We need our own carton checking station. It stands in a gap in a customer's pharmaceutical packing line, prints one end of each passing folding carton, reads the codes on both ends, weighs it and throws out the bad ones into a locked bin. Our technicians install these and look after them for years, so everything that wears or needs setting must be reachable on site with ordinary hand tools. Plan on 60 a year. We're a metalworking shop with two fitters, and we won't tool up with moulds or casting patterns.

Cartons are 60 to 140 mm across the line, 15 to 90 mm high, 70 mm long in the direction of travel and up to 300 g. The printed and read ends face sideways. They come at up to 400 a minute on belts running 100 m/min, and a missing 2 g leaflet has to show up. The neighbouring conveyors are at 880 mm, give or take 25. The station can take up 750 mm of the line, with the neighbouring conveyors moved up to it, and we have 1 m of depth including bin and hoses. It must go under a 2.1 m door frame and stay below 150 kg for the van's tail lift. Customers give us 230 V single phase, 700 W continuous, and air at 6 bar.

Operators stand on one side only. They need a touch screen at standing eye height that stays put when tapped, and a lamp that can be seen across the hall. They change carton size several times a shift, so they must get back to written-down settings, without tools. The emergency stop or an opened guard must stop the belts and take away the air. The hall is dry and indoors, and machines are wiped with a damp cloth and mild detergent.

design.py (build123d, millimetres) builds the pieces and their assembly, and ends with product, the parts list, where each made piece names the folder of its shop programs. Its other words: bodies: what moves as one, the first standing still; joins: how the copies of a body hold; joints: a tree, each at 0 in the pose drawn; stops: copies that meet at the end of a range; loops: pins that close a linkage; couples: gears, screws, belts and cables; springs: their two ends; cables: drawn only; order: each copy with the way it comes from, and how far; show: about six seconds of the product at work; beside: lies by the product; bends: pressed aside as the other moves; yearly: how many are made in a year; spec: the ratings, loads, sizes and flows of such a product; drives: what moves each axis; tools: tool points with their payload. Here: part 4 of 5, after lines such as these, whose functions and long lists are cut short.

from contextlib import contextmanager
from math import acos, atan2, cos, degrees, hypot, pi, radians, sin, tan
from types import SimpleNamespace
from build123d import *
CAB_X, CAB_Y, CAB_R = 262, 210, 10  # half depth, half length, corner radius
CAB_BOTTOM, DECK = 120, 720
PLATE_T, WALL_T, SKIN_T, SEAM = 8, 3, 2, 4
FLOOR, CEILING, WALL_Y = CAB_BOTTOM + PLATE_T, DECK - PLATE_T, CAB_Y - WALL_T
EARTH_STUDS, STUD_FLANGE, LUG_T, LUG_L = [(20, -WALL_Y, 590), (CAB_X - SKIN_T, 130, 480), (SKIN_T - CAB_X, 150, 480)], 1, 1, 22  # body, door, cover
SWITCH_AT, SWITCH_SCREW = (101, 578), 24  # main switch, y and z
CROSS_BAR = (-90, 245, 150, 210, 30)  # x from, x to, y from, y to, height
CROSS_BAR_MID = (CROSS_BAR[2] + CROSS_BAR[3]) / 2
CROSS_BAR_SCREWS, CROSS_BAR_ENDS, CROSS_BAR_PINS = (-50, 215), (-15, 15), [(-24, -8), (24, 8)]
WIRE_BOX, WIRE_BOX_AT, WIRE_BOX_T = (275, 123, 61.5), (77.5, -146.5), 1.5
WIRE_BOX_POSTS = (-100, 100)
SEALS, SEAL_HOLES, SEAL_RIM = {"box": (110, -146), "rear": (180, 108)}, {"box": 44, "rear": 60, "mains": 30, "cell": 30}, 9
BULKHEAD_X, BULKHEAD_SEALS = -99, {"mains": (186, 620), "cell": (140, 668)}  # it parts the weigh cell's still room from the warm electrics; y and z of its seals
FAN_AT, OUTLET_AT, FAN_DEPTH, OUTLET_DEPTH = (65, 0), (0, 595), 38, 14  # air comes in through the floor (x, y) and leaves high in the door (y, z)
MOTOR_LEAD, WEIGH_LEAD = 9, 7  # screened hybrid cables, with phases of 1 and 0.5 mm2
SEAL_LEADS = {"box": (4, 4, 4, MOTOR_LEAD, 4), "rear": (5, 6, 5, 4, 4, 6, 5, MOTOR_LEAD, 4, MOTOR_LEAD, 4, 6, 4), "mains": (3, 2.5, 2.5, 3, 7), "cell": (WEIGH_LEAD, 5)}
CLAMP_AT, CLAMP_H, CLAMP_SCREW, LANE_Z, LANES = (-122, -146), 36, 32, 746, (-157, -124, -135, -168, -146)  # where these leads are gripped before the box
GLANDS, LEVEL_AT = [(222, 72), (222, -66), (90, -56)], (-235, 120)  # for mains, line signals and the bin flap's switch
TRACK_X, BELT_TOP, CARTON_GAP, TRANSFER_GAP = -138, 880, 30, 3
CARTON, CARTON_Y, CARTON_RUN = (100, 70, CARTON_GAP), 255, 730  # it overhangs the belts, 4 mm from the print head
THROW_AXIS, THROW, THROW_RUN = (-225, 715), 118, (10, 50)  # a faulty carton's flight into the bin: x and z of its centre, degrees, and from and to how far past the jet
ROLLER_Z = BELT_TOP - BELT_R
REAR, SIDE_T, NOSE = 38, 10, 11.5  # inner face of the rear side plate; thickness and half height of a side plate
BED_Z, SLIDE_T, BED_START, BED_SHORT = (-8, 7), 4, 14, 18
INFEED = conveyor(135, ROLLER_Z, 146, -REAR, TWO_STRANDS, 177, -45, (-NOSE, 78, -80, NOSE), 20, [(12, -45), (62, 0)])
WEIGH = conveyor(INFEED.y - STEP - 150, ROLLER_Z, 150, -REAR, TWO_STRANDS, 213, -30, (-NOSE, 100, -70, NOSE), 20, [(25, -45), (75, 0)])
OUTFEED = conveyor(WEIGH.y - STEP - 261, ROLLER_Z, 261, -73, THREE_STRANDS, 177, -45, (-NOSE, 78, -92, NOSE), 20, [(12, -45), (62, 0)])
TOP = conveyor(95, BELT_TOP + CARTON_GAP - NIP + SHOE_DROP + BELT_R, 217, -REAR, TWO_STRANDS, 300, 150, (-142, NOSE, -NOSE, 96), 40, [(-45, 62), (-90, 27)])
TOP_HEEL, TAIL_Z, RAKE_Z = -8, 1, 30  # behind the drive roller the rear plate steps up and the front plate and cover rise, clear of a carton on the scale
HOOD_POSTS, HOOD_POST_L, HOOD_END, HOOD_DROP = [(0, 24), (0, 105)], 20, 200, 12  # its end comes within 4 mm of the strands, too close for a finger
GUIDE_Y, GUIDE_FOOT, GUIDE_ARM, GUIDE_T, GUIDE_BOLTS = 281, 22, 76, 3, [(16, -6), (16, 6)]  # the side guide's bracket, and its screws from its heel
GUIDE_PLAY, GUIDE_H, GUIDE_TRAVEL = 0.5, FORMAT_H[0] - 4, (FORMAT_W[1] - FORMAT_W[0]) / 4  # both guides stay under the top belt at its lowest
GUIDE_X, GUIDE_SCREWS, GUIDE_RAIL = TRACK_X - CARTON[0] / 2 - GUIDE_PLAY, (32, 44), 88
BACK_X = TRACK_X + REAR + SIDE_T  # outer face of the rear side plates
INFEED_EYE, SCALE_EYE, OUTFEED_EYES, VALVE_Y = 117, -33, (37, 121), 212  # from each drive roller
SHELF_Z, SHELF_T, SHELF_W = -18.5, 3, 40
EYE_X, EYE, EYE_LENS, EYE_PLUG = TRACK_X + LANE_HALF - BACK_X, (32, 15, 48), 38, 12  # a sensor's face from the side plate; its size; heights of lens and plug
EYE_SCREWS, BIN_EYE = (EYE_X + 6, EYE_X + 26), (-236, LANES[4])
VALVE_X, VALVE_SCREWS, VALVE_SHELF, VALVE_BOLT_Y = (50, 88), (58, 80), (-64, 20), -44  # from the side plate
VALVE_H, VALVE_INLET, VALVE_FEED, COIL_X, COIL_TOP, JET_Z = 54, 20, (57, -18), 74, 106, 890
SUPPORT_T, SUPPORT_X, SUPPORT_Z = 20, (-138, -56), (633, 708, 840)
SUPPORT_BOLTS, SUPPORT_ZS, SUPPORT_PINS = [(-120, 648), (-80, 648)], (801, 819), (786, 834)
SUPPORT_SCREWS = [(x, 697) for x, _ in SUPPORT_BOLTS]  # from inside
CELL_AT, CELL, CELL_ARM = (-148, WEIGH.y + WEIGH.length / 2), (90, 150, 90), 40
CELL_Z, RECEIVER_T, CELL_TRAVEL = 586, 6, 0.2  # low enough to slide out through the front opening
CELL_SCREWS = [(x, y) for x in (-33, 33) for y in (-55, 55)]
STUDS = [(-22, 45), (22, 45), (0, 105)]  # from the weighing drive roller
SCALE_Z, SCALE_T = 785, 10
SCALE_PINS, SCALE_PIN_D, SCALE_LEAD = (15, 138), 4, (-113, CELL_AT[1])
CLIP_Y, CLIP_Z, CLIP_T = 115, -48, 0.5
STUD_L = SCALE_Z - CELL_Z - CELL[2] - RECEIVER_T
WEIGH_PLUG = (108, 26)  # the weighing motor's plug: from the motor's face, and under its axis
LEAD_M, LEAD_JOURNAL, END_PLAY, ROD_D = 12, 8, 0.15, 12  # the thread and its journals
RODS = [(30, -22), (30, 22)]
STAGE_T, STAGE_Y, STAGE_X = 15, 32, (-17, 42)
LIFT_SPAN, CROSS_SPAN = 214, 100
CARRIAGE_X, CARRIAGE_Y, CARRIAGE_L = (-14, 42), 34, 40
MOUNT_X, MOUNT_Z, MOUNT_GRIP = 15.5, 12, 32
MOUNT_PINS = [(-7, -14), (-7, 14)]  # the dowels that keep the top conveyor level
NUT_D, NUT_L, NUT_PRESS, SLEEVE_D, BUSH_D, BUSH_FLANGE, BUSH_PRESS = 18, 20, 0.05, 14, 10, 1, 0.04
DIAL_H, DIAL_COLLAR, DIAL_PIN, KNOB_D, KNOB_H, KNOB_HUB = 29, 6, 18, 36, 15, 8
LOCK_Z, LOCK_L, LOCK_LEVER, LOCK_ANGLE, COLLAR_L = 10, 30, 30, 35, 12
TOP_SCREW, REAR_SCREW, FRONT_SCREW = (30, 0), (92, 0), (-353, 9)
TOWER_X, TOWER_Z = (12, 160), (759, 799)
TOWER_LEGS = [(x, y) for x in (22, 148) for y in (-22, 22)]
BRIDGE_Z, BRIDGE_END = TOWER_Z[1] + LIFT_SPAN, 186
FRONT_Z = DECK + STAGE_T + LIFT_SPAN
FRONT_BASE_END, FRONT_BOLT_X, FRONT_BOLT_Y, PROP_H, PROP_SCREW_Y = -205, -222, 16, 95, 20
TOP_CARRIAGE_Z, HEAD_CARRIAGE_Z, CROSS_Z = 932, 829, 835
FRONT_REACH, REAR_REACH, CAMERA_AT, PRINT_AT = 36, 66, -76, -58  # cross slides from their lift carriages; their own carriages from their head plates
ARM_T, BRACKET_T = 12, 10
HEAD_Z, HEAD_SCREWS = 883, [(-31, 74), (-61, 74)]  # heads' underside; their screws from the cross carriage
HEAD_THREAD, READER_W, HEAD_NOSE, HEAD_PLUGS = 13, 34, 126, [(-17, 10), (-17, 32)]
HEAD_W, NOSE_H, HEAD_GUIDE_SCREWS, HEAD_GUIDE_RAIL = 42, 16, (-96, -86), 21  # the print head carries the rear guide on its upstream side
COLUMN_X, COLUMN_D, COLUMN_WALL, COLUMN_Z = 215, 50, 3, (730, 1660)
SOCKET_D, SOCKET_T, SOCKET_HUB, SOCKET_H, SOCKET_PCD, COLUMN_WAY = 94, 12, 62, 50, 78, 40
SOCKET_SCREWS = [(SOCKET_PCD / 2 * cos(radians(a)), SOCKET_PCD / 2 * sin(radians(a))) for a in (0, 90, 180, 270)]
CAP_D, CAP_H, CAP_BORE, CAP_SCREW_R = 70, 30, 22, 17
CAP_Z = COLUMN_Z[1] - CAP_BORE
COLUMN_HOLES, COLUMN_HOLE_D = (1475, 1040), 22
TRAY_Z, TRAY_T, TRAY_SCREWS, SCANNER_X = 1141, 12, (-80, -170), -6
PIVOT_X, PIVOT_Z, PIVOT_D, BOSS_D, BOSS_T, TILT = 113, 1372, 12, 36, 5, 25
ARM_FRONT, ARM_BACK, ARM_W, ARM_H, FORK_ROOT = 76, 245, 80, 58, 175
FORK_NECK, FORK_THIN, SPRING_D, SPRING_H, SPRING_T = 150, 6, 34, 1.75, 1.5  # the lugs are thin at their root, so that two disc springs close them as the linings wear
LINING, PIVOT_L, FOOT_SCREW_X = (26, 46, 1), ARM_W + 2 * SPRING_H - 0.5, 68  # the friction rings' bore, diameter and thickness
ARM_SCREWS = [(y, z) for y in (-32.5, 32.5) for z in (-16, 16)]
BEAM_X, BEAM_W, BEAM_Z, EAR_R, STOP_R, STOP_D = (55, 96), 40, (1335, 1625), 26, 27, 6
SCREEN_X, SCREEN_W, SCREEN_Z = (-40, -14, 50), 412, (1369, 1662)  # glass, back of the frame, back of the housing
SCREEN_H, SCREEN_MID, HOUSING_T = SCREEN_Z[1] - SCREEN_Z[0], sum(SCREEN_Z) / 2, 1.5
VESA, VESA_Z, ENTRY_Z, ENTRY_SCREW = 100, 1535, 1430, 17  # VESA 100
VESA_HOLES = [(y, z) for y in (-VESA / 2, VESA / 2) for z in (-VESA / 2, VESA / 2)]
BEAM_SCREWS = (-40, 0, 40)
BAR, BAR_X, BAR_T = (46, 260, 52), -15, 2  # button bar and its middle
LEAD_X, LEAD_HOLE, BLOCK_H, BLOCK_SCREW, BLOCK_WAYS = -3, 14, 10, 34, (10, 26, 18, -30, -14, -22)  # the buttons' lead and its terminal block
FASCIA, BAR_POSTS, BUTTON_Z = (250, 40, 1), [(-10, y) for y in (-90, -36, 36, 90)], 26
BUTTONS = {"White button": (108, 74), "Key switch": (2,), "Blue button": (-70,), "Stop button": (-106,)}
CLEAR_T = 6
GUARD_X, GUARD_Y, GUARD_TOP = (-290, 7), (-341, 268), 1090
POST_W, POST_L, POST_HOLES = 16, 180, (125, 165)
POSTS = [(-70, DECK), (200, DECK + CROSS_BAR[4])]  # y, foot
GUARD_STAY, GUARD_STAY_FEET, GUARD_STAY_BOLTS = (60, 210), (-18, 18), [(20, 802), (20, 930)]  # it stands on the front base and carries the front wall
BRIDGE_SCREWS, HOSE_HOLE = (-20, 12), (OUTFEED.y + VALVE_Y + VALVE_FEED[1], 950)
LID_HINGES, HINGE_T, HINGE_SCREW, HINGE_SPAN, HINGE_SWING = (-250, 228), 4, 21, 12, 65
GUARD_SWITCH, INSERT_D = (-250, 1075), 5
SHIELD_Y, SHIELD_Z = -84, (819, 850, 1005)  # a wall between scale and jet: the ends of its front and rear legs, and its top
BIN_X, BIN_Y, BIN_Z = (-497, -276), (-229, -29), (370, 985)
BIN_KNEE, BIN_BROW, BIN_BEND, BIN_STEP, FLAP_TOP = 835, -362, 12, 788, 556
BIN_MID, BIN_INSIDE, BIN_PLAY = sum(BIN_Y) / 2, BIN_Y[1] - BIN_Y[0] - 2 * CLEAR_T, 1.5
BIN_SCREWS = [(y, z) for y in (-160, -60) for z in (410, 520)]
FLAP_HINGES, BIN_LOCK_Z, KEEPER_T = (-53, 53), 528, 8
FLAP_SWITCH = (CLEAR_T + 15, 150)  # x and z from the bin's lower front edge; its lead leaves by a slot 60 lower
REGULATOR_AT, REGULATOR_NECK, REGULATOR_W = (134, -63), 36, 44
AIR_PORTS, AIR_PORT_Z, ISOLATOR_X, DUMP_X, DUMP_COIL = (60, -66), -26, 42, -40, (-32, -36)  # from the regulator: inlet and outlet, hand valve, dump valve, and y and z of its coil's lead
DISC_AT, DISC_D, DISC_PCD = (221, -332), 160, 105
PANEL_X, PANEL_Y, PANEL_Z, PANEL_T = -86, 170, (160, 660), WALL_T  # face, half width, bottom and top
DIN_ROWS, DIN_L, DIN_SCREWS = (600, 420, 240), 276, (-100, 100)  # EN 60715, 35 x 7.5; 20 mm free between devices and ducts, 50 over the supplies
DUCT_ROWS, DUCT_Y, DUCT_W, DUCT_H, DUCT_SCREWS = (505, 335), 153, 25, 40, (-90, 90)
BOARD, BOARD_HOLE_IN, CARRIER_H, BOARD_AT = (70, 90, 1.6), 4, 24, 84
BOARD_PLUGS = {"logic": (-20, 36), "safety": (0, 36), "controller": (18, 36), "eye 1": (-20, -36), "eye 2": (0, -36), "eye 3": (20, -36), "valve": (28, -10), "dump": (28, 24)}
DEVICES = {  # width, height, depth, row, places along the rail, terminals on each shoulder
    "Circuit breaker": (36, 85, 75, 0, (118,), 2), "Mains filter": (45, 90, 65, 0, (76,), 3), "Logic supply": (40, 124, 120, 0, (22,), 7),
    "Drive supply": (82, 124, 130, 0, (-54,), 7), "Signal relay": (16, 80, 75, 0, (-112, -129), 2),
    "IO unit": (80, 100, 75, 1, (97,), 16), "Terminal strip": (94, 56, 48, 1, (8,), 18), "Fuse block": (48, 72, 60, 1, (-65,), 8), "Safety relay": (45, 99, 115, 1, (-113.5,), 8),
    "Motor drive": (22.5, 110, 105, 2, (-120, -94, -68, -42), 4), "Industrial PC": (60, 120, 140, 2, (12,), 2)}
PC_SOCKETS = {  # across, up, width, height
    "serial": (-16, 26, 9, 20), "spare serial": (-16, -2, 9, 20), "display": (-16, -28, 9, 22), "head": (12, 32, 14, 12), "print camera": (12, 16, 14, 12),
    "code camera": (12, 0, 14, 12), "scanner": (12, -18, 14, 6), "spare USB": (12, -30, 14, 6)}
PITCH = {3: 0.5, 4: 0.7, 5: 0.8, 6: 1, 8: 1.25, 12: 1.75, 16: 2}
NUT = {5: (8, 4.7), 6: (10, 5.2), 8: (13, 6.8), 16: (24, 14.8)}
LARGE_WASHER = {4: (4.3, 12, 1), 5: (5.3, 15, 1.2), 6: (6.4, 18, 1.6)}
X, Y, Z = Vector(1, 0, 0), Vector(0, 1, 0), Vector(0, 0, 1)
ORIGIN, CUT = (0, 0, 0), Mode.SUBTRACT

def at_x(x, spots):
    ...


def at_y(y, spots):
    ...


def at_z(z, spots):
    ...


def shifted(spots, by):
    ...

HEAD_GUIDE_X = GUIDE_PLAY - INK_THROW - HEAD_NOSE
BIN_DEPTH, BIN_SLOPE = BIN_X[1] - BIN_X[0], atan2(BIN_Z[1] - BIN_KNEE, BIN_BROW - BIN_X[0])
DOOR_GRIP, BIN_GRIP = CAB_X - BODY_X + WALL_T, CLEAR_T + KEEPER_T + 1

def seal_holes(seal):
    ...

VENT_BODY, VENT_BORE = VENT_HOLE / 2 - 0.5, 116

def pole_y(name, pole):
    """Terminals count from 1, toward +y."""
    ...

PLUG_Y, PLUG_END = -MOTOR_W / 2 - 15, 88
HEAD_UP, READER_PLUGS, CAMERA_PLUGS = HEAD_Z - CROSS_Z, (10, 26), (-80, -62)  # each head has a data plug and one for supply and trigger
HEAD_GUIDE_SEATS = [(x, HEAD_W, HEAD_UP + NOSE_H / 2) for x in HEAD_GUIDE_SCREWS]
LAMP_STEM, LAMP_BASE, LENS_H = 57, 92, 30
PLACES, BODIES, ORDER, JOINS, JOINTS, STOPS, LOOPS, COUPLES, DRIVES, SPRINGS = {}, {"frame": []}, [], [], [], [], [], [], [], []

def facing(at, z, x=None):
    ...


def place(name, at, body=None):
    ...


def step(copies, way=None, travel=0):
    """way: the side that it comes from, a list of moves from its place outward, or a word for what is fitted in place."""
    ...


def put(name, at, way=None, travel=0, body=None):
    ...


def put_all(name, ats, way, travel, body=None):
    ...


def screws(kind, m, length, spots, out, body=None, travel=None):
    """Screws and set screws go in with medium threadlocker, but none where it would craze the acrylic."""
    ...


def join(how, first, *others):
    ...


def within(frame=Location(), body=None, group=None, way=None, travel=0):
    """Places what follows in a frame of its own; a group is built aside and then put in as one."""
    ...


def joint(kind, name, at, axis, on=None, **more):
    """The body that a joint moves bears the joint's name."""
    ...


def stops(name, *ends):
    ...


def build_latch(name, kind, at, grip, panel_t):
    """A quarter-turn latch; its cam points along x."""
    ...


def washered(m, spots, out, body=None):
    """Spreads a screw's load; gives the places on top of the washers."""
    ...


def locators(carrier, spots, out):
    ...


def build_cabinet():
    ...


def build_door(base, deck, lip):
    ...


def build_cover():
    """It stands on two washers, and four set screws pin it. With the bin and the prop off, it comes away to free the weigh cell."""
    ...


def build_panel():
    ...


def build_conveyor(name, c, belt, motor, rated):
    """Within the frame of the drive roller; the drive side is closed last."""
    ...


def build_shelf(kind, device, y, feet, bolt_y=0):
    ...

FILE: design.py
def build_line():
    x0, *_, high = CROSS_BAR
    with within(group="cross bar", way=Z, travel=50):
        locators(put("Cross bar", (x0, CROSS_BAR_MID, DECK)), at_x(x0, shifted(CROSS_BAR_PINS, (CROSS_BAR_MID, DECK + high / 2))), -X)
        post = (GUARD_X[1] + POST_W / 2, POSTS[1][0])
        put("Guard post", (*post, POSTS[1][1]), Z, 20)
        screws("Screw", 6, 25, [(*post, DECK + 15)], -Z)
    screws("Screw", 8, 30, [(x, CROSS_BAR_MID, DECK + high - 8) for x in CROSS_BAR_SCREWS], Z)
    put("Guard post", (post[0], *POSTS[0]), Z, 20)
    screws("Screw", 6, 20, [(post[0], POSTS[0][0], CEILING)], -Z, travel=80)
    screws("Hex spacer", 4, 60, [(WIRE_BOX_AT[0] + x, WIRE_BOX_AT[1], DECK) for x in WIRE_BOX_POSTS], Z)
    with within(facing((*WIRE_BOX_AT, DECK + WIRE_BOX[2]), -Z, X), group="wiring box", way=Z, travel=70):
        join("snap", put("Wiring box", ORIGIN), put("Window grommet", (-WIRE_BOX[0] / 2, 0, 0), -X, 10))
    screws("Button screw", 4, 8, [(WIRE_BOX_AT[0] + x, WIRE_BOX_AT[1], DECK + WIRE_BOX[2]) for x in WIRE_BOX_POSTS], Z)
    put("Cable clamp", (*CLAMP_AT, DECK), Z, 20)
    screws("Screw", 4, 40, [(CLAMP_AT[0], CLAMP_AT[1] + s * CLAMP_SCREW, DECK + CLAMP_H - 4) for s in (-1, 1)], Z)
    with within(group="outfeed support", way=-Y, travel=30):
        locators(put("Outfeed support", (BACK_X, -CAB_Y, DECK)), [(BACK_X, -CAB_Y - SUPPORT_T / 2, z) for z in SUPPORT_PINS], -X)
    screws("Screw", 8, 25, at_y(-CAB_Y - SUPPORT_T + 8, SUPPORT_BOLTS), -Y)
    for bolt, screw, opening in zip(at_y(-WALL_Y, SUPPORT_BOLTS), at_y(-WALL_Y, SUPPORT_SCREWS), (-X * 200, X * 420)):  # one pair on each side of the bulkhead
        put("Nut M8", facing(bolt, Y), [Y * 70, opening])
        put("Screw M6x12", facing(screw, Y), [Y * 70, Z * -50, opening])

    with within(Pos(TRACK_X, INFEED.y, INFEED.z), group="infeed", way=[-X * 12, Z * 200]):
        build_conveyor("infeed", INFEED, "Short toothed belt", "Servo motor", 0.25)
    screws("Screw", 8, 25, [(x0 - SIDE_T, CROSS_BAR_MID + y, DECK + high / 2) for y in CROSS_BAR_ENDS], -X)
    with within(Pos(TRACK_X, OUTFEED.y, OUTFEED.z), group="outfeed", way=[-X * 12, Z * 200]):
        build_conveyor("outfeed", OUTFEED, "Short toothed belt", "Servo motor", 0.25)
    screws("Screw", 6, 20, [(x0 - SIDE_T, -CAB_Y - SUPPORT_T / 2, z) for z in SUPPORT_ZS], -X)
    with within(Pos(TRACK_X, INFEED.y, ROLLER_Z)):
        build_shelf("Sensor bracket", "Light barrier", INFEED_EYE, EYE_SCREWS)
    with within(Pos(TRACK_X, OUTFEED.y, ROLLER_Z)):
        for y in OUTFEED_EYES:
            build_shelf("Sensor bracket", "Light barrier", y, EYE_SCREWS)
        build_shelf("Valve bracket", "Reject valve", VALVE_Y, VALVE_SCREWS, VALVE_BOLT_Y)

    cell = step([place("Weigh cell", (*CELL_AT, CELL_Z)), place("Load receiver", (*CELL_AT, CELL_Z), "weigh cell")], -X, 200)
    screws("Screw", 6, 20, washered(6, at_z(CELL_Z - PLATE_T, shifted(CELL_SCREWS, CELL_AT)), -Z), -Z)
    joint("slide", "weigh cell", (TRACK_X, CELL_AT[1], CELL_Z + CELL[2]), Z, range=[-CELL_TRAVEL, CELL_TRAVEL], holds_by=cell)  # no friction: the cell's own coil holds it at zero
    stops("weigh cell", (-CELL_TRAVEL, *cell), (CELL_TRAVEL, *cell))
    with within(Pos(TRACK_X, WEIGH.y, 0), "weigh cell"):
        put_all("Load stud", at_z(SCALE_Z - STUD_L, STUDS), Z, 30)
        seat = SCALE_Z - LARGE_WASHER[6][2]
        put_all("Nut M6", at_z(seat - NUT[6][1], STUDS), Z, 30)  # these level the scale to its neighbours
        put_all("Large washer M6", at_z(seat, STUDS), Z, 30)
        support = put("Weigh support", (0, 0, SCALE_Z), Z, 120)
        put_all("Nut M6", washered(6, at_z(SCALE_Z + SCALE_T, STUDS), Z), Z, 12)
        join("press", support, *put_all("Dowel 4x16", [(s * (REAR + SIDE_T / 2), y, SCALE_Z) for s in (-1, 1) for y in SCALE_PINS], Z, 20))
        with within(Pos(0, 0, WEIGH.z), group="weighing conveyor", way=Z, travel=120):
            build_conveyor("weigh", WEIGH, "Weigh toothed belt", "Weigh motor", 0.12)
        for s, plate in ((-1, "Weigh front plate-1"), (1, "Weigh rear plate-1")):
            at = Vector(s * (REAR + SIDE_T), CLIP_Y, SCALE_Z + SCALE_T / 2)
            join("clamp", plate, put("Conveyor clip", facing(at, Z, X * s), X * s, 10))
            screws("Button screw", 4, 8, [at + X * s * CLIP_T], X * s)


def build_slide(name, span, carriage_z, travel, flip=False):
    """Rods, carriage and lead screw of an adjuster, standing on its foot plate; returns what stops the carriage."""
    foot = put("Flanged bush", facing((0, 0, -span), -Z), Z, 12)
    rod = "Lift rod" if span == LIFT_SPAN else "Cross rod"
    put_all(rod, at_z(0, RODS), Z, 20)
    screws("Screw" if name in ("top belt height", "print height") else "Countersunk screw", 6, 25, at_z(-span - STAGE_T, RODS), -Z)
    low, high, ends = carriage_z - CARRIAGE_L / 2 + travel[0], carriage_z + CARRIAGE_L / 2 + travel[1], [foot, None]

    def collar(z):
        copy = put("Stop collar", (*RODS[1], z), Z, span)
        screws("Set screw", 6, 5, [(RODS[1][0] + 11, RODS[1][1], z + COLLAR_L / 2)], X)
        return copy

    if low > BUSH_FLANGE - span:
        ends[0] = collar(low - COLLAR_L)
    with within(group=f"{name} carriage", way=Z, travel=span + 10):
        with within(Pos(0, 0, carriage_z) * Rot(180 * flip, 0, 0), name):
            carriage = put("Carriage", ORIGIN)
            lead_nut = put("Lead nut", (0, 0, CARRIAGE_L / 2 - NUT_L), Z, 25)
            join("press", carriage, lead_nut, *put_all("Slide bush", at_z(-CARRIAGE_L / 2, RODS), Z, 45))
            if name == "top belt height":
                locators(carriage, at_y(CARRIAGE_Y, MOUNT_PINS), Y)
        screw = put(rod.replace("rod", "screw"), ORIGIN, Z, span + 10, f"{name} knob")
    if high < -BUSH_FLANGE:
        ends[1] = collar(high)
    turns = 360 / PITCH[LEAD_M]
    joint("hinge", f"{name} knob", ORIGIN, -Z, range=[v * turns for v in travel])
    joint("slide", name, (0, 0, carriage_z), Z, range=list(travel))
    COUPLES.append({"follows": name, "drive": f"{name} knob", "ratio": 1 / turns, "between": [lead_nut, screw]})
    return SimpleNamespace(name=name, carriage=carriage, faces=(lead_nut, carriage) if flip else (carriage, lead_nut), screw=screw, ends=ends, travel=travel)


def build_head(title, slides, frames=(Location(),)):
    """The head plate, with its bushes pressed in first."""
    with within(group=f"{slides[0].name} head", way=Z, travel=80):
        plate = put(title, ORIGIN)
        for slide, frame in zip(slides, frames):
            bush = put("Flanged bush", frame, -Z, 12)
            join("press", plate, bush)
            stops(slide.name, *[(at, face if end is None or "bush" in end else slide.carriage, end or bush) for at, face, end in zip(slide.travel, slide.faces, slide.ends)])
    return plate


def build_dial(slide, plate, lock_from, pin_side=1, lever=X.rotate(Axis.Y, -LOCK_ANGLE)):
    knob = f"{slide.name} knob"
    screws("Countersunk screw", 6, 25, at_z(STAGE_T, RODS), Z)
    step([place("Position indicator", facing((0, 0, STAGE_T), Z, X * pin_side)), place("Indicator sleeve", (0, 0, STAGE_T), knob)], Z, 55)
    screws("Set screw", 3, 5, [(9, 0, STAGE_T + DIAL_H + DIAL_COLLAR / 2)], X, knob)
    put("Knob", (0, 0, STAGE_T + DIAL_H + DIAL_COLLAR), Z, 20, knob)
    screws("Set screw", 4, 6, [(10, 0, STAGE_T + DIAL_H + DIAL_COLLAR + KNOB_HUB / 2)], X, knob)
    lock = put("Spindle lock", facing(Z * LOCK_Z + lock_from * (LEAD_JOURNAL / 2 + LOCK_L), lock_from, lever), lock_from, LOCK_L + 4)
    next(j for j in JOINTS if j["name"] == knob)["holds_by"] = [lock, slide.screw]


def build_cross_slide(name, on, screw, y, out, at, title, head):
    """A level adjuster on a lift carriage; out is the way to its knob. It carries a head on a bracket."""
    frame = facing((screw[0] + out * (MOUNT_X - STAGE_T / 2), y, CROSS_Z), X * out, -Z)
    travel = (CARRIAGE_L / 2 + BUSH_FLANGE - CROSS_SPAN - at, -BUSH_FLANGE - CARRIAGE_L / 2 - at)
    with within(body=on, group=name, way=[Y * 22, -X * 250] if out < 0 else Z, travel=300):
        with within(frame):
            end = put("End plate", (0, 0, -CROSS_SPAN - STAGE_T))
            slide = build_slide(name, CROSS_SPAN, at, travel, out < 0)
            join("press", end, slide.ends[0])
            build_dial(slide, build_head(title, [slide]), -X, out, -Z)
        x = frame.position.X + out * at
        with within(facing((x, y + CARRIAGE_Y + BRACKET_T / 2, CROSS_Z), Z, X * out), name):
            with within(group=head, way=Y * out, travel=20):
                put("Head bracket", ORIGIN)
                put(head, (0, out * BRACKET_T / 2, 0), Y * out, 20)
                extra = READER_W if head == "Print head" else 0
                if extra:
                    put("Print camera", (0, -BRACKET_T / 2, 0), -Y, 20)
                    put("Head guide", (HEAD_GUIDE_X, BRACKET_T / 2 + HEAD_W, HEAD_UP), Y, 20)
                    screws("Button screw", 4, 10, [Vector(p) + Y * (BRACKET_T / 2 + GUIDE_T) for p in HEAD_GUIDE_SEATS], Y)
                screws("Screw", 5, 55 if extra else 20, at_y(-out * BRACKET_T / 2 - extra, HEAD_SCREWS), Y * -out)
        screws("Screw", 5, 40, [(x + s * MOUNT_Z, y + CARRIAGE_Y - MOUNT_GRIP, CROSS_Z - MOUNT_X) for s in (-1, 1)], -Y, name)
    mount_screws(screw, out, HEAD_CARRIAGE_Z, on)


def mount_screws(screw, out, z, body):
    screws("Screw", 5, 40, [(screw[0] + out * MOUNT_X, screw[1] + CARRIAGE_Y - MOUNT_GRIP, z + s * MOUNT_Z) for s in (-1, 1)], -Y, body)


def build_rear_tower():
    put_all("Tower leg", at_z(DECK, TOWER_LEGS), Z, 20)
    with within(Pos(*TOP_SCREW, BRIDGE_Z), group="rear tower", way=Z, travel=100):
        base = put("Tower base", (0, 0, TOWER_Z[0] - BRIDGE_Z))
        frames, slides = (Location(), Pos(REAR_SCREW[0] - TOP_SCREW[0], 0, 0)), []
        for frame, name, z, travel in zip(frames, ("top belt height", "print height"), (TOP_CARRIAGE_Z, HEAD_CARRIAGE_Z), ((-15, 60), (-9, 45))):
            with within(frame):
                slides.append(build_slide(name, LIFT_SPAN, z - BRIDGE_Z, travel))
            join("press", base, slides[-1].ends[0] if name == "print height" else "Flanged bush-1")
        bridge = build_head("Bridge plate", slides, frames)
        for frame, slide in zip(frames, slides):
            with within(frame):
                build_dial(slide, bridge, -Y)
        air = Vector(REGULATOR_AT[0] - TOP_SCREW[0], REGULATOR_AT[1], 0)
        unit = step([place(name, air) for name in ("Air regulator", "Regulator knob", "Filter bowl", "Isolating valve", "Dump valve")], -Z, 85)
        join("press", *unit[:2])  # the regulator comes with its knob, which is pushed down to lock the pressure
        put("Regulator nut", air + Z * STAGE_T, Z, 70)
    screws("Screw", 6, 60, at_z(CEILING, TOWER_LEGS), -Z, travel=110)


def build_front_tower():
    with within(facing((*FRONT_SCREW, FRONT_Z), Z, -X), group="front tower", way=-X, travel=120):
        base = put("Front base", (0, 0, DECK - FRONT_Z))
        prop = FRONT_SCREW[0] + CAB_X + STAGE_T
        put("Front prop", (prop, 0, DECK - FRONT_Z), -Z, 20)
        screws("Countersunk screw", 6, 25, [(prop - STAGE_T / 2, s * PROP_SCREW_Y, -LIFT_SPAN) for s in (-1, 1)], Z)
        stay = FRONT_SCREW[0] - GUARD_X[0] + STAGE_T / 2
        put("Guard stay", facing((stay, 0, -LIFT_SPAN), Z, -X), Z, 20)
        screws("Countersunk screw", 6, 25, [(stay, y, DECK - FRONT_Z) for y in GUARD_STAY_FEET], -Z)
        join("press", base, f"Flanged bush-{len(PLACES['Flanged bush']) + 1}")
        slide = build_slide("camera height", LIFT_SPAN, HEAD_CARRIAGE_Z - FRONT_Z, (-2, 48), True)
        build_dial(slide, build_head("Head plate", [slide]), -Y)
    screws("Screw", 8, 16, [(FRONT_BOLT_X, FRONT_SCREW[1] + s * FRONT_BOLT_Y, DECK + STAGE_T - 7) for s in (-1, 1)], Z)


def build_heads():
    with within(Pos(TRACK_X, TOP.y, TOP.z), "top belt height", "top belt unit", [Y * 12, Z * 250]):
        build_conveyor("top", TOP, "Top toothed belt", "Servo motor", 0.25)
        screws("Hex spacer", 4, HOOD_POST_L, at_z(-BED_Z[0], HOOD_POSTS), Z)
        put("Top hood", (0, 0, HOOD_POST_L - BED_Z[0]), [Z * 3, Y * 360])
        screws("Button screw", 4, 8, at_z(HOOD_POST_L - BED_Z[0] + SKIN_T, HOOD_POSTS), Z)
        put("Light barrier", facing((REAR, SCALE_EYE, TAIL_Z - EYE_X), -X, Z), Z, 60)  # it looks down on the scale
        screws("Button screw", 3, 16, [(REAR + SIDE_T, SCALE_EYE, TAIL_Z - EYE_X + z) for z in EYE_SCREWS], X)
    mount_screws(TOP_SCREW, 1, TOP_CARRIAGE_Z, "top belt height")
    build_cross_slide("print reach", "print height", REAR_SCREW, REAR_SCREW[1] + CARRIAGE_Y + REAR_REACH, 1, PRINT_AT, "Rear cross plate", "Print head")
    build_cross_slide("camera reach", "camera height", FRONT_SCREW, FRONT_SCREW[1] + CARRIAGE_Y + FRONT_REACH, -1, CAMERA_AT, "Front cross plate", "Code camera")


def adjusted(**mm):
    return {f"{name.replace('_', ' ')} knob": round(value * 360 / PITCH[LEAD_M]) for name, value in mm.items()}


def build_guide():
    heel = TRACK_X - REAR - SIDE_T
    bracket = put("Guide bracket", facing((heel, GUIDE_Y, ROLLER_Z), Z, -X), -X, 20)
    screws("Button screw", 4, 10, [(heel - GUIDE_T, GUIDE_Y - v, ROLLER_Z + z) for v, z in GUIDE_BOLTS], -X)
    name = "guide width"
    put("Side guide", facing((GUIDE_X, GUIDE_Y - GUIDE_T, ROLLER_Z), Z, -X), Z, 120, name)
    inner, outer = screws("Button screw", 4, 8, [(GUIDE_X - x, GUIDE_Y, ROLLER_Z) for x in GUIDE_SCREWS], Y, name)
    joint("slide", name, (GUIDE_X - GUIDE_SCREWS[0], GUIDE_Y, ROLLER_Z), X, range=[-GUIDE_TRAVEL, GUIDE_TRAVEL], holds_by=[inner, bracket], after=adjusted(camera_reach=GUIDE_TRAVEL))
    stops(name, (-GUIDE_TRAVEL, outer, bracket), (GUIDE_TRAVEL, inner, bracket))


def inserts(panel, frames, spot, out):
    """Knurled inserts for one leaf of each hinge."""
    places = [frame * facing(spot + Y * s * HINGE_SPAN, out) for frame in frames for s in (-1, 1)]
    join("press", panel, *put_all("Insert M4x5", places, (frames[0] * Pos(out)).position - frames[0].position, 8))  # they are melted in


FIXED_SEAT, MOVING_SEAT = Vector(-HINGE_T, 0, -HINGE_SCREW), Vector(-HINGE_SCREW, 0, -HINGE_T)


def build_hinges(name, frames, kind):
    """Friction hinges, screwed on from outside; a pair holds three times what the open lid asks."""
    pairs = []
    for frame in frames:
        with within(frame):
            pairs.append(step([place(f"{kind} fixed leaf", ORIGIN), place(f"{kind} moving leaf", ORIGIN, name)], (X + Z).normalized(), 6))
            screws("Button screw", 4, 10, [(0, s * HINGE_SPAN, -HINGE_SCREW) for s in (-1, 1)], X)
            screws("Button screw", 4, 10, [(-HINGE_SCREW, s * HINGE_SPAN, 0) for s in (-1, 1)], Z, name)
    stops(name, (HINGE_SWING, *pairs[0]))
    return pairs[0]


def build_guard():
    (x0, x1), (y0, y1) = GUARD_X, GUARD_Y
    hinges = [Pos(x1 + HINGE_T, y, CLEAR_T + HINGE_T) for y in LID_HINGES]
    with within(Pos(0, 0, GUARD_TOP), group="guard", way=Z, travel=330):  # solvent bonded
        rear = put("Guard rear wall", (x1 - CLEAR_T, 0, 0))
        ends = [put("Guard infeed wall", (0, y1 - CLEAR_T, 0), -X, 20), put("Guard outfeed wall", (0, y0, 0), -X, 20)]
        shield = put("Draught shield", (0, SHIELD_Y, 0), -X, 20)
        front = put("Guard front wall", (x0, 0, 0), -X, 20)
        for end in (*ends, shield):
            join("glue", end, rear, front)
        switch = Vector(GUARD_SWITCH[0], y1 - CLEAR_T, GUARD_SWITCH[1] - GUARD_TOP)
        put("Lid switch", switch, -Y, 20)
        screws("Button screw", 4, 12, washered(4, [switch + Vector(s * 11, CLEAR_T, 0) for s in (-1, 1)], Y), Y)
        inserts(rear, hinges, FIXED_SEAT, X)
    screws("Button screw", 5, 16, washered(5, [(x1 - CLEAR_T, y, BRIDGE_Z + STAGE_T / 2) for y in BRIDGE_SCREWS], -X), -X)
    bolts = [(y, foot + z) for y, foot in POSTS for z in POST_HOLES]
    screws("Screw", 5, 30, at_x(x1 + POST_W, bolts), X)
    put_all("Nut M5", [facing(p, -X) for p in washered(5, at_x(x1 - CLEAR_T, bolts), -X)], -X, 10)
    screws("Screw", 5, 30, at_x(x0 - STAGE_T, GUARD_STAY_BOLTS), -X)
    put_all("Nut M5", [facing(p, X) for p in washered(5, at_x(x0 + CLEAR_T, GUARD_STAY_BOLTS), X)], X, 10)
    with within(Pos(0, 0, GUARD_TOP)):
        with within(body="guard lid", group="lid", way=Z, travel=20):
            lid = put("Guard lid", ORIGIN)
            join("glue", lid, put("Lid magnet", (switch.X, switch.Y, 0), -Z, 10))
            inserts(lid, hinges, MOVING_SEAT, Z)
        joint("hinge", "guard lid", hinges[0].position, Y, range=[0, HINGE_SWING], holds_by=build_hinges("guard lid", hinges, "Hinge"))
        stops("guard lid", (0, lid, front))


def build_bin():
    half, t, corner = BIN_INSIDE / 2, CLEAR_T, Pos(BIN_X[0], BIN_MID, BIN_Z[0])
    hinges = [facing((-HINGE_T, y, -HINGE_T), -X, -Z) for y in FLAP_HINGES]
    put_all("Bin spacer", [facing(p, X) for p in at_x(BIN_X[1], BIN_SCREWS)], -X, 20)
    with within(corner, group="bin", way=[Z * -55, X * -100]):  # solvent bonded; its slide comes up behind the guard's tongue
        sides = [put("Bin side", (0, half, 0))]
        floor, back, roof = [put(name, ORIGIN, -Y, 220) for name in ("Bin floor", "Bin back", "Bin roof")]
        keeper = put("Bin keeper", facing((t, 0, FLAP_TOP - BIN_Z[0] + 16), X, -Z), -Y, 220)
        baffle = put("Bin baffle", Pos(t + 1, 0, 250) * Rot(0, 35, 0), -Y, 220)
        slope = Pos(0, 0, BIN_KNEE - BIN_Z[0]) * Rot(0, -degrees(BIN_SLOPE), 0)
        for side in (1, -1):
            join("glue", roof, *put_all("Bin block", [slope * Pos(x, side * (half - 12), -t - KEEPER_T) for x in (28, 165)], X, 30))
        sides.append(put("Bin side", (0, -half - t, 0), -Y, 20))
        for side in sides:
            join("glue", side, floor, back, roof, keeper, baffle)
        inserts(floor, hinges, FIXED_SEAT, X)
        x, z = FLAP_SWITCH
        put("Lid switch", facing((x, -half, z), -X, -Z), [Y * 20, X * -100])
        screws("Button screw", 4, 12, washered(4, [(x, -half - t, z + s * 11) for s in (-1, 1)], -Y), -Y)
    screws("Button screw", 6, 30, washered(6, at_x(BIN_X[1] - t, BIN_SCREWS), -X), -X)
    with within(corner):
        with within(body="bin flap", group="flap", way=[Z * -15, X * -40]):
            flap = put("Bin flap", ORIGIN)
            join("glue", flap, put("Lid magnet", facing((t, -half, FLAP_SWITCH[1]), -X, -Z), X, 10))
            inserts(flap, hinges, MOVING_SEAT, Z)
            build_latch("bin lock", "Bin lock", facing((0, 0, BIN_LOCK_Z - BIN_Z[0]), -X, Z), BIN_GRIP, t)
        joint("hinge", "bin flap", hinges[0].position, -Y, range=[0, HINGE_SWING], after={"bin lock": 90}, holds_by=build_hinges("bin flap", hinges, "Flap"))
        stops("bin flap", (0, flap, keeper))


def build_column():
    with within(Pos(COLUMN_X, 0, 0), group="column", way=Z, travel=50):
        socket = put("Column socket", (0, 0, DECK))
        column = put("Column", (0, 0, COLUMN_Z[0]), Z, 50)
        join("weld", socket, column)
        for z, out in zip(COLUMN_HOLES, (-X, X)):
            join("snap", column, put("Column grommet", facing((0, 0, z), Z, out), out, 15))
    screws("Screw", 8, 20, at_z(DECK + SOCKET_T, shifted(SOCKET_SCREWS, (COLUMN_X, 0))), Z)
    return column


def build_terminal(column):
    with within(Pos(COLUMN_X, 0, TRAY_Z), group="tray", way=Z, travel=540):
        put("Scanner tray", ORIGIN)
        put("Hand scanner", (SCANNER_X, 0, TRAY_T), Z, 20)
        screws("Screw", 4, 20, [(SCANNER_X, y, 0) for y in TRAY_SCREWS], -Z)
    screws("Set screw", 6, 12, [(COLUMN_X, COLUMN_D / 2 + 12, TRAY_Z + TRAY_T / 2)], Y)
    with within(Pos(COLUMN_X, 0, CAP_Z), group="lamp", way=Z, travel=30):
        put("Column cap", ORIGIN)
        step([place("Signal tower", (0, 0, CAP_H))] + [place(f"{name} lens", (0, 0, CAP_H + LAMP_BASE + k * LENS_H)) for k, name in enumerate(("Green", "Amber", "Red"))], Z, 20)
        screws("Screw", 4, 16, [(s * CAP_SCREW_R, 0, CAP_BORE) for s in (-1, 1)], -Z)
    screws("Set screw", 6, 10, [(COLUMN_X + CAP_D / 2, 0, CAP_Z + CAP_BORE / 2)], X)
    arm = put("Terminal arm", (COLUMN_X, 0, PIVOT_Z), -X, 40)
    cap = put("Arm cap", (COLUMN_X, 0, PIVOT_Z), X, 40)
    join("clamp", column, arm, cap)
    screws("Screw", 6, 30, at_x(ARM_BACK - 12, shifted(ARM_SCREWS, (0, PIVOT_Z))), X)
    with within(body="terminal tilt", group="terminal", way=-X, travel=100):
        join("glue", *step([place(name, (SCREEN_X[0], 0, SCREEN_MID)) for name in ("Touch panel", "Touch glass")]))
        housing = put("Terminal housing", facing((SCREEN_X[2], 0, SCREEN_MID), -X, Z), X, 70)
        join("snap", housing, put("Housing grommet", (LEAD_X, 0, SCREEN_Z[0]), -Z, 10))
        with within(group="beam", way=X, travel=20):
            beam = put("Tilt beam", (PIVOT_X, 0, PIVOT_Z))
            put("VESA plate", (SCREEN_X[2], 0, VESA_Z), -X, 10)
            screws("Countersunk screw", 6, 16, [(SCREEN_X[2], 0, VESA_Z + z) for z in BEAM_SCREWS], -X)
            put("Cable entry", (BEAM_X[1], 0, ENTRY_Z), X, 50)
            screws("Screw", 4, 16, [(BEAM_X[1] + 8, 0, ENTRY_Z + s * ENTRY_SCREW) for s in (-1, 1)], X)
            screws("Screw", 6, 12, [(FOOT_SCREW_X, 0, BEAM_Z[0])], -Z)
            linings = [put("Friction washer", facing((PIVOT_X, s * BEAM_W / 2, PIVOT_Z), Y * s), Y * s, 10) for s in (-1, 1)]
            join("glue", beam, *linings)
        screws("Screw", 4, 16, at_x(BEAM_X[0], shifted(VESA_HOLES, (0, VESA_Z))), X)
        screws("Hex spacer", 4, 50, at_z(SCREEN_Z[0], shifted(BAR_POSTS, (BAR_X, 0))), -Z)
        with within(Pos(BAR_X, 0, SCREEN_Z[0] - BAR[2]), group="buttons", way=-Z, travel=60):
            put("Button bar", ORIGIN)
            put("Button terminals", (LEAD_X - BAR_X, 0, BAR_T), Z, 55)
            screws("Button screw", 3, 8, [(LEAD_X - BAR_X, s * BLOCK_SCREW, 0) for s in (-1, 1)], -Z)
            put("Button fascia", (-BAR[0] / 2, 0, BUTTON_Z), -X, 10)
            for name, ys in BUTTONS.items():
                put_all(name, [facing((-BAR[0] / 2 - FASCIA[2], y, BUTTON_Z), -X, Z) for y in ys], -X, 35)
                put_all("Panel nut", [facing((BAR_T - BAR[0] / 2, y, BUTTON_Z), X, Y) for y in ys], [X * 30, Z * 50], 0)
        screws("Button screw", 4, 8, at_z(SCREEN_Z[0] - BAR[2], shifted(BAR_POSTS, (BAR_X, 0))), -Z)
    boss = ARM_W / 2 + SPRING_H
    put("Pivot pin", facing((PIVOT_X, boss, PIVOT_Z), Y), Y, 2 * boss + 5)
    for s in (1, -1):  # the first cap seats on the pin; the second one's screw sets the friction
        put("Disc spring", facing((PIVOT_X, s * ARM_W / 2, PIVOT_Z), Y * s), Y * s, 10)
        put("Pivot cap", facing((PIVOT_X, s * boss, PIVOT_Z), Y * s), Y * s, 10)
        screws("Countersunk screw", 8, 20, [(PIVOT_X, s * (boss + BOSS_T), PIVOT_Z)], Y * s)
    pin = put("Dowel 6x80", facing((PIVOT_X - STOP_R, -ARM_W / 2, PIVOT_Z), Y), Y, ARM_W + 5)
    join("press", arm, pin)
    joint("hinge", "terminal tilt", (PIVOT_X, 0, PIVOT_Z), -Y, range=[0, TILT], holds_by=[linings[0], arm])
    stops("terminal tilt", (0, beam, pin), (TILT, beam, pin))


COUPLING_AT, SCANNER_PLUG_AT, MAINS_PLUG_AT, LINE_PLUG_AT = (255, -97, 972), (267, -68, 1003), (288, 238, 700), (200, -232, 556)

def build_machine():
    cabinet = build_cabinet()
    column = build_column()
    build_line()
    build_rear_tower()
    build_panel()
    build_door(*cabinet)
    build_cover()
    build_front_tower()
    build_heads()
    build_guide()
    build_guard()
    build_bin()
    build_terminal(column)
    put("Air coupling", Pos(COUPLING_AT) * Rot(0, 20, 0), X, 50)  # this valve and the three plugs hang on their hoses and leads
    put("Scanner plug", facing(SCANNER_PLUG_AT, Y, X), X, 50)
    put("Mains plug", facing(MAINS_PLUG_AT, Y, -X), X, 50)
    put("Line plug", LINE_PLUG_AT, -Y, 50)
    put("Floor disc", (*DISC_AT, 0), Z, 20)
    put("Carton", (TRACK_X, CARTON_Y, BELT_TOP), Y, 200, "carton")
    joint("turn-slide", "carton", (THROW_AXIS[0], CARTON_Y, THROW_AXIS[1]), -Y, range={"slide": [0, CARTON_RUN], "turn": [0, THROW]}, loose=True,
          after={"carton.slide": CARTON_Y - OUTFEED.y - VALVE_Y + THROW_RUN[0]})


build_machine()

# ---------------------------------------------------------------- electrics and air
# Mains, 230 V 700 W at most: plug, gland, two-pole main switch, C6 breaker, filter, and from the filter's L and N to L and N of each supply.
# Earth passes the switch to the strip, and goes from there to filter, both supplies, body, door and cover. The 0 V of both rails is bonded to it at the strip.
# Logic rail, 24 V 10 A. Fuse 6 (5 A): PC 3.5 A. Fuse 7 (5 A): touch panel 1.1 A, safety relay 0.1 A, fan 0.2 A, controller 2 A with all that it feeds. Fuse 8 (1 A): interface board 0.1 A.
# Drive rail, 24 V 20 A, and 30 A for 4 s, by 6 mm2. Fuses 1 to 3 (10 A): one drive each, by 1.5 mm2, for motors of 4.2 A (8.5 A peak). Fuse 4 (5 A): the weighing motor's drive,
# 2.1 A (4.2 A peak). Fuse 5 (1 A): reject and dump valve, 0.25 A. All at their rating take 15 A, all at their peak 30 A.
# Each motor's lead carries phases, Hall signals and encoder to its own drive; the weighing motor's has a plug, and runs through the cell. There are no brakes.
# The fan runs whenever the machine is on, by two wires from the strip. Its 43 m3/h keep the electrics (150 W) 8 K over the hall; the cell, shut off behind the bulkhead, stays within 3 K.
# The stop button's two channels run in the second grey lead, from the terminals in the button bar to the strip and on to the safety relay; they and the switches of lid and bin flap open it,
# and the blue button resets it. Two of its contacts open both safe-torque-off inputs of each drive (0.1 A in all), the third the feed of both valves: none carries motor current.
# The light barriers at the infeed and the outfeed, the reject valve's switch and the dump valve are on the interface board, each feed behind its own fuse. On the controller are the barriers
# over the scale (it opens the weighing window and times the jet) and at the bin (reject seen, bin full), pressure switch, cell, lamp and the other buttons.
# No two-pole lead fits another's socket on that board: logic feed JST VH, safety relay's feed Mini-Fit Jr., reject valve JST XH, dump valve Micro-Fit 3.0
# Print head and both cameras have two leads each: data to the PC, and 24 V, trigger and belt pulses from the controller. The touch panel has its display lead to the PC
# and 24 V from the button bar's terminals. The scanner goes to the PC. Two relays report to the line by the white lead.
# Air, 6 bar: blue hose, shut-off valve, lockable hand valve, filter regulator, dump valve, reject valve with its 3 l reservoir, nozzle. Stop button, lid switch, flap switch and main switch
# each drop the dump valve, which empties the reservoir; the hand valve does so too, for service. A cock under the cabinet drains it.
# At 120 m/min a carton is weighed for 40 ms, and its nose comes to the jet 38 ms later, when its tail has left the scale's last roller; the valve takes 12 ms of these.
# Seven 3.5 mm jets push with about 32 N for the 35 ms in which it passes: one of 300 g goes 127 mm sideways within the bin's mouth, and needs 96. Lighter ones are blown later,
# once they are through the draught shield. The reservoir is full again in under a second.
CABLES = []
BLACK, GREY, BLUE, EARTH = "black rubber", "#8a8f94 rubber", "#1560c8 plastic", "#9ab020 plastic"
L, N, PE, PLUS, MINUS = 1, 2, 3, 4, 7  # terminals of breaker, filter and supplies; a supply has three for 0 V


def cable(d, finish, *runs, sweep=None):
    """Each run is a body and corners on it; the cable lies straight between corners, and bends round them."""
    spots = [(body, Vector(p)) for body, *points in runs for p in points]
    ways = [(b - a).normalized() for (_, a), (_, b) in zip(spots, spots[1:])]
    through = [(*spots[0], ways[0])]
    for k, (body, p) in enumerate(spots[1:-1], 1):
        room = [(spots[n][1] - p).length / (1 if n in (0, len(spots) - 1) else 2) for n in (k - 1, k + 1)]
        lead = min(min(room) - 0.5, sweep or 12 * d)
        through += [(body, p - ways[k - 1] * lead, ways[k - 1]), (body, p + ways[k] * lead, ways[k])]
    through.append((*spots[-1], ways[-1]))
    CABLES.append({"d": d, "finish": finish, "through": [[body, [round(v, 1) for v in p], [round(v, 3) for v in way]] for body, p, way in through]})


def terminal(name, side, pole, copy=0):
    """A terminal on the upper (1) or lower (-1) shoulder of a rail device."""
    _, high, depth, row, places, _ = DEVICES[name]
    return Vector(PANEL_X + depth - 14, places[copy] + pole_y(name, pole), DIN_ROWS[row] + side * (high / 2 - 5))


def pc_socket(name):
    (_, _, depth, row, places, _), (y, z, _, _) = DEVICES["Industrial PC"], PC_SOCKETS[name]
    return Vector(PANEL_X + depth - 6, places[0] + y, DIN_ROWS[row] + z)


def board_plug(name):
    y, z = BOARD_PLUGS[name]
    return Vector(PANEL_X + CARRIER_H + BOARD[2], BOARD_AT + y, DIN_ROWS[2] + z)


def in_ducts(a, b, finish, d=None):
    """A panel wire from terminal to terminal, laid in the ducts; the grey ones have several cores."""
    x, side = PANEL_X + 12 + len(CABLES) % 6 * 4, (DUCT_Y if a.Y + b.Y > 0 else -DUCT_Y)
    za, zb = [min(DUCT_ROWS, key=lambda z: abs(z - p.Z)) + len(CABLES) % 3 * 4 - 4 for p in (a, b)]
    ends = [[p, (max(p.X, PANEL_X + DUCT_H) + 14, p.Y, p.Z), (max(p.X, PANEL_X + DUCT_H) + 14, p.Y, z), (x, p.Y, z)] for p, z in ((a, za), (b, zb))]
    cable(d or (4 if finish == GREY else 2.5), finish, ("frame", *ends[0], *([] if za == zb else [(x, side, za), (x, side, zb)]), *ends[1][::-1]), sweep=30)


def down_to(hole, end):
    """From over a hole in the deck down to a terminal."""
    return [(*hole, end.Z), (hole[0] - 25, end.Y, end.Z), end] if abs(hole[1] - end.Y) > 50 else [(*hole, end.Z), end]


def in_seal(seal, k):
    return shifted(seal_holes(seal), SEALS[seal])[k]


def by_bulkhead(seal, k, *xs):
    """Points on a lead's line through a seal in the bulkhead."""
    (u, v), (y, z) = seal_holes(seal)[k], BULKHEAD_SEALS[seal]
    return [Vector(x, y + u, z - v) for x in xs]


def bridge(a, b, finish, out):
    """A short loop between two terminals of one row."""
    cable(2.5, finish, ("frame", a, a + out, Vector(a.X + out.X, b.Y, b.Z + out.Z), b))


def strip_at(side, pole):
    """Terminals 1 to 4 are earth, 5 to 8 are 0 V and 9 to 11 are 24 V, each set bridged; 12 to 18 pass the buttons' cores."""
    return terminal("Terminal strip", side, pole)


def wire_mains():
    """What goes to the front cover hangs in loops, so that the cover can be stood aside."""
    t, x, (y, z), low = terminal, 43 - CAB_X, SWITCH_AT, 420
    rear, front = by_bulkhead("mains", 4, GLANDS[0][0], -180)
    cable(7, BLACK, ("frame", Vector(MAINS_PLUG_AT) + Z * 20, (288, 236, 790), (250, 215, 830), (330, 205, 840), (335, 215, 735), (265, 200, 735), (262, 170, 825), (320, 150, 815),
                     (310, 120, 745), (255, 100, 745), (250, 72, 810), (*GLANDS[0], 810), (*GLANDS[0], rear.Z), rear, front, (front.X, front.Y, low), (x, 160, low), (x, 160, z + 75),
                     (x, y, z + 75), (x, y, z + 22)), sweep=30)
    for pole, finish in ((L, BLACK), (N, BLUE)):
        end, start, (front, rear) = t("Circuit breaker", -1, pole), y + 24 - 12 * pole, by_bulkhead("mains", pole, -150, 12 - 5 * pole)
        cable(2.5, finish, ("frame", (x, start, z - 22), (x, start, low), (front.X, front.Y, low), front, rear, (rear.X, end.Y, end.Z), end), sweep=15)
        bridge(t("Circuit breaker", 1, pole), t("Mains filter", 1, pole), finish, Vector(14 + 6 * pole, 0, 0))
        for supply in ("Logic supply", "Drive supply"):
            in_ducts(t("Mains filter", -1, pole), t(supply, -1, pole), finish)
    end, (front, rear) = strip_at(1, 4), by_bulkhead("mains", PE, -160, 20)
    cable(3, EARTH, ("frame", (x, y - 12, z - 22), (x, y - 12, low - 10), (front.X, front.Y, low - 10), front, rear, (rear.X, rear.Y, 480), (rear.X, end.Y, 480), (rear.X, end.Y, end.Z), end), sweep=15)
    for k, name in enumerate(("Drive supply", "Logic supply", "Mains filter"), 1):
        in_ducts(t(name, -1, PE), strip_at(1, k), EARTH, 3)
    end, lug = strip_at(-1, 1), Vector(EARTH_STUDS[0]) + Vector(-LUG_L, STUD_FLANGE + 2.4, 0)
    cable(3, EARTH, ("frame", end, (60, end.Y, end.Z), (60, -185, end.Z), (-35, lug.Y + 15, 570), (-35, lug.Y, lug.Z), lug))
    end, lug = strip_at(-1, 2), Vector(EARTH_STUDS[1]) + Vector(-STUD_FLANGE - 2.4, 0, LUG_L)
    cable(3, EARTH, ("frame", end, (120, end.Y, end.Z), (150, 60, 560), (150, 150, 520)), ("service door", (215, lug.Y, lug.Z + 45), lug + Z * 35, lug))
    end, lug = strip_at(-1, 3), Vector(EARTH_STUDS[2]) + Vector(STUD_FLANGE + 2.4, 0, LUG_L)
    rear, front = by_bulkhead("mains", 0, 30, -155)
    cable(3, EARTH, ("frame", end, (rear.X, end.Y, end.Z), (rear.X, 197, end.Z), rear, front, (front.X, 197, low - 25), (-215, lug.Y, low - 25), (-215, lug.Y, lug.Z + 45), lug + Z * 45, lug), sweep=15)


def wire_panel():
    t, fuse, relay, io = terminal, "Fuse block", "Safety relay", "IO unit"
    in_ducts(t("Drive supply", -1, PLUS), t(fuse, 1, 1), BLUE, 4.5)  # a comb feeds fuses 1 to 5
    in_ducts(t("Logic supply", -1, PLUS), t(fuse, 1, 8), BLUE, 3)  # and another 6 to 8
    for k in range(4):
        in_ducts(t(fuse, -1, k + 1), t("Motor drive", 1, 3, k), BLUE, 3)
        in_ducts(t("Drive supply", -1, MINUS - 2 + k // 2), t("Motor drive", 1, 4, k), BLACK, 3)
        in_ducts(t(relay, -1, k + 1), t("Motor drive", 1, 2, k), GREY)  # safe torque off, two channels
        in_ducts(t(io, -1, k + 1), t("Motor drive", 1, 1, k), GREY)
    for a, b in ((t(fuse, -1, 5), t(relay, -1, 6)), (t(relay, -1, 8), board_plug("safety")), (t(fuse, -1, 6), t("Industrial PC", 1, 1)), (t(fuse, -1, 7), strip_at(-1, 9)),
                 (t(fuse, -1, 8), board_plug("logic")), (strip_at(1, 9), t(io, 1, 1)), (strip_at(1, 10), t(relay, 1, 7))):
        in_ducts(a, b, BLUE)  # 24 V
    for a, b in ((t("Drive supply", -1, MINUS), strip_at(1, 5)), (t("Logic supply", -1, MINUS), strip_at(1, 6)), (strip_at(1, 7), t(io, 1, 2)), (strip_at(1, 8), t(relay, 1, 8)),
                 (strip_at(-1, 6), t("Industrial PC", 1, 2)), (strip_at(-1, 7), board_plug("logic") + Y * 2.5)):
        in_ducts(a, b, BLACK)  # 0 V
    bridge(strip_at(-1, 4), strip_at(-1, 8), EARTH, X * 12)
    for y, pole, finish in ((52, 10, BLUE), (48, 5, BLACK)):
        in_ducts(Vector(FAN_AT[0] + VENT_BODY, FAN_AT[1] + y, CAB_BOTTOM + FAN_DEPTH - 12), strip_at(-1, pole), finish)
    for a, b in ((strip_at(-1, 12), t(relay, 1, 3)), (strip_at(-1, 16), t(io, -1, 10)), (t(io, 1, 3), t(relay, 1, 5)), (t(io, -1, 6), pc_socket("serial")), (t(io, -1, 14), board_plug("controller")),
                 *[(t(io, 1, 4 + k), t("Signal relay", -1, 1, k)) for k in range(2)]):
        in_ducts(a, b, GREY)


def by_box(start, k, end):
    """Through the clamp, the wiring box and its seal; the middle lane goes round the box's post."""
    hole, high = in_seal("box", k), 766
    round_post = [(WIRE_BOX_AT[0] + WIRE_BOX_POSTS[0], LANES[k] + 10, 758)] if abs(LANES[k] - WIRE_BOX_AT[1]) < 8 else []
    return [*start, (-80, LANES[k], LANE_Z), *round_post, (hole[0] - 60, LANES[k], high), (*hole, high), (*hole, CEILING - 4), *down_to(hole, end)]


def by_deck(k, end, high=775):
    hole = in_seal("rear", k)
    return [(*hole, high), (*hole, CEILING - 4), *down_to(hole, end)]


def motor_end(c):
    return Vector(TRACK_X + c.front + PLUG_END, c.y + c.motor[0] + PLUG_Y, c.z + c.motor[1])


def motor_terminal(copy):
    return terminal("Motor drive", -1, 2.5, copy)


SHELF_TOP, EYE_END = ROLLER_Z + SHELF_Z + SHELF_T, EYE_X + EYE[0] + 12


def wire_line():
    t, io = terminal, "IO unit"
    p = motor_end(OUTFEED)
    cable(MOTOR_LEAD, GREY, ("frame", *by_box([p, p + X * 85, (-30, -265, 770), (-178, -265, 745), (-178, LANES[3], LANE_Z)], 3, motor_terminal(0))))
    for k, (y, lane) in enumerate(zip(OUTFEED_EYES, LANES[::2])):
        p = Vector(BACK_X + EYE_END, OUTFEED.y + y, SHELF_TOP + EYE_PLUG)
        cable(4, BLACK, ("frame", *by_box([p, p + X * 14, (p.X + 14, -190, 800 + 8 * k), (-160, lane, 800 + 8 * k), (-160, lane, LANE_Z)], 2 * k, board_plug(f"eye {k + 1}"))))
    p = Vector(BACK_X + COIL_X, OUTFEED.y + VALVE_Y, SHELF_TOP + COIL_TOP)
    cable(4, BLACK, ("frame", *by_box([p, p + Z * 25, (p.X, -192, p.Z + 25), (p.X, -192, 816), (-160, LANES[1], 816), (-160, LANES[1], LANE_Z)], 1, board_plug("valve"))))
    p = Vector(BIN_EYE[0] - EYE_X + EYE_END, BIN_EYE[1], DECK + EYE_PLUG)
    cable(4, BLACK, ("frame", *by_box([p, p + X * 14, (-156, p.Y, LANE_Z)], 4, t(io, 1, 6))))
    p = motor_end(INFEED)
    cable(MOTOR_LEAD, GREY, ("frame", p, p + X * 35, (-45, 100, 745), (85, 100, 745), (105, 98, 775), *by_deck(7, motor_terminal(1))))
    p = Vector(BACK_X + EYE_END, INFEED.y + INFEED_EYE, SHELF_TOP + EYE_PLUG)
    cable(4, BLACK, ("frame", p, p + X * 14, (p.X + 14, 240, 790), (110, 170, 775), *by_deck(4, board_plug("eye 3"), 780)))
    p = motor_end(TOP)
    cable(MOTOR_LEAD, BLACK, ("top belt height", p, p + X * 55, (-30, 5, p.Z - 10), (-25, 66, p.Z - 24)), ("frame", (60, 74, 1005), (150, 80, 960), (185, 84, 880), *by_deck(9, motor_terminal(2), 800)))
    p = Vector(TRACK_X + REAR - EYE_PLUG, TOP.y + SCALE_EYE, TOP.z + TAIL_Z - EYE_X + EYE_END)
    cable(4, BLACK, ("top belt height", p, p + Z * 22, (-70, 56, p.Z + 22), (-25, 54, p.Z)), ("frame", (60, 58, 1000), (160, 66, 960), (198, 80, 880), *by_deck(10, t(io, 1, 7), 800)))

    x = REAR_SCREW[0] + MOUNT_X - STAGE_T / 2 + PRINT_AT
    face = REAR_SCREW[1] + 2 * CARRIAGE_Y + REAR_REACH
    for (dx, dy), k, end in zip(HEAD_PLUGS, (1, 2), (pc_socket("head"), t(io, 1, 13))):
        p = Vector(x + dx, face + BRACKET_T + dy, HEAD_Z + 88)
        cable(SEAL_LEADS["rear"][k], BLACK, ("print reach", p, p + Z * 22), ("frame", (100, p.Y, 1000), (170, p.Y - 12, 950), (212 - 7 * k, 116 + 9 * k, 860), *by_deck(k, end, 790)))
    for dz, k, end in zip(READER_PLUGS, (11, 0), (pc_socket("print camera"), t(io, 1, 12))):
        p = Vector(x - 6, face - READER_W / 2, HEAD_Z + dz)
        cable(SEAL_LEADS["rear"][k], BLACK, ("print reach", p, p + X * 30), ("frame", (125, p.Y, 935 + dz), (185 + dz / 2, in_seal("rear", k)[1], 885 + dz), *by_deck(k, end, 810)))
    x = FRONT_SCREW[0] - MOUNT_X + STAGE_T / 2 - CAMERA_AT
    face = FRONT_SCREW[1] + 2 * CARRIAGE_Y + FRONT_REACH + BRACKET_T
    for dy, k, end in zip(CAMERA_PLUGS, (5, 6), (pc_socket("code camera"), t(io, 1, 14))):
        p, y = Vector(x, face - dy, HEAD_Z + 20), 8 * (6 - k)
        cable(SEAL_LEADS["rear"][k], BLACK, ("camera reach", p, p - X * 40, (x - 45, p.Y - 3, HEAD_Z - 45)),
              ("frame", (-300, 157 + y, 770), (-215, 122 + y, 738), (95, 114 + y, 738), (115, 112 + y, 768), *by_deck(k, end, 768)))
    x, y, z = GUARD_SWITCH[0] + 18, GUARD_Y[1] - CLEAR_T - 6, GUARD_SWITCH[1]
    cable(4, GREY, ("frame", (x, y, z), (-16, y, z), (-16, 180, z - 15), (-16, 176, 1028), (60, 176, 1028), (185, 166, 940), (185, 140, 850), *by_deck(3, t("Safety relay", 1, 1), 790)))
    x, y, z = BIN_X[0] + FLAP_SWITCH[0], BIN_Y[0] + CLEAR_T + 6, BIN_Z[0] + FLAP_SWITCH[1] - 18
    cable(4, GREY, ("frame", (x, y, z), (x, y, z - 24), (x, y - 20, z - 64), (-250, y - 20, z - 64), (-250, y - 20, 732), (-250, -46, 732), (30, -46, 732), (40, -56, 790),
                    (*GLANDS[2], 790), *down_to(GLANDS[2], t("Safety relay", 1, 2))), sweep=20)
    x, y = REGULATOR_AT
    cable(4, BLACK, ("frame", (x + 34, y, BRIDGE_Z - 58), (x + 34, y, 900), (172, -20, 830), (172, 55, 815), *by_deck(8, t(io, 1, 9), 790)))
    p = Vector(x + DUMP_X, y + DUMP_COIL[0], BRIDGE_Z + DUMP_COIL[1])
    cable(4, BLACK, ("frame", p, (p.X, p.Y, 850), (178, y, 850), (178, 45, 805), *by_deck(12, board_plug("dump"), 770)))

    x, y = SCALE_LEAD
    p = Vector(TRACK_X + WEIGH.front + WEIGH_PLUG[0], WEIGH.y + WEIGH.motor[0], WEIGH.z + WEIGH.motor[1] - WEIGH_PLUG[1])
    cable(WEIGH_LEAD, GREY, ("weigh cell", (x, y, SCALE_Z - STUD_L), (x, y, 768), (p.X, p.Y, 768), p))
    for k, (x0, x1, end) in enumerate(((-175, 75, motor_terminal(3)), (-145, 105, t(io, 1, 8)))):
        front, rear = by_bulkhead("cell", k, x0, x1)
        cable(SEAL_LEADS["cell"][k], GREY, ("frame", (x0, CELL_AT[1] + CELL[1] / 2, front.Z), front, rear, (x1, end.Y, end.Z), end), sweep=25)
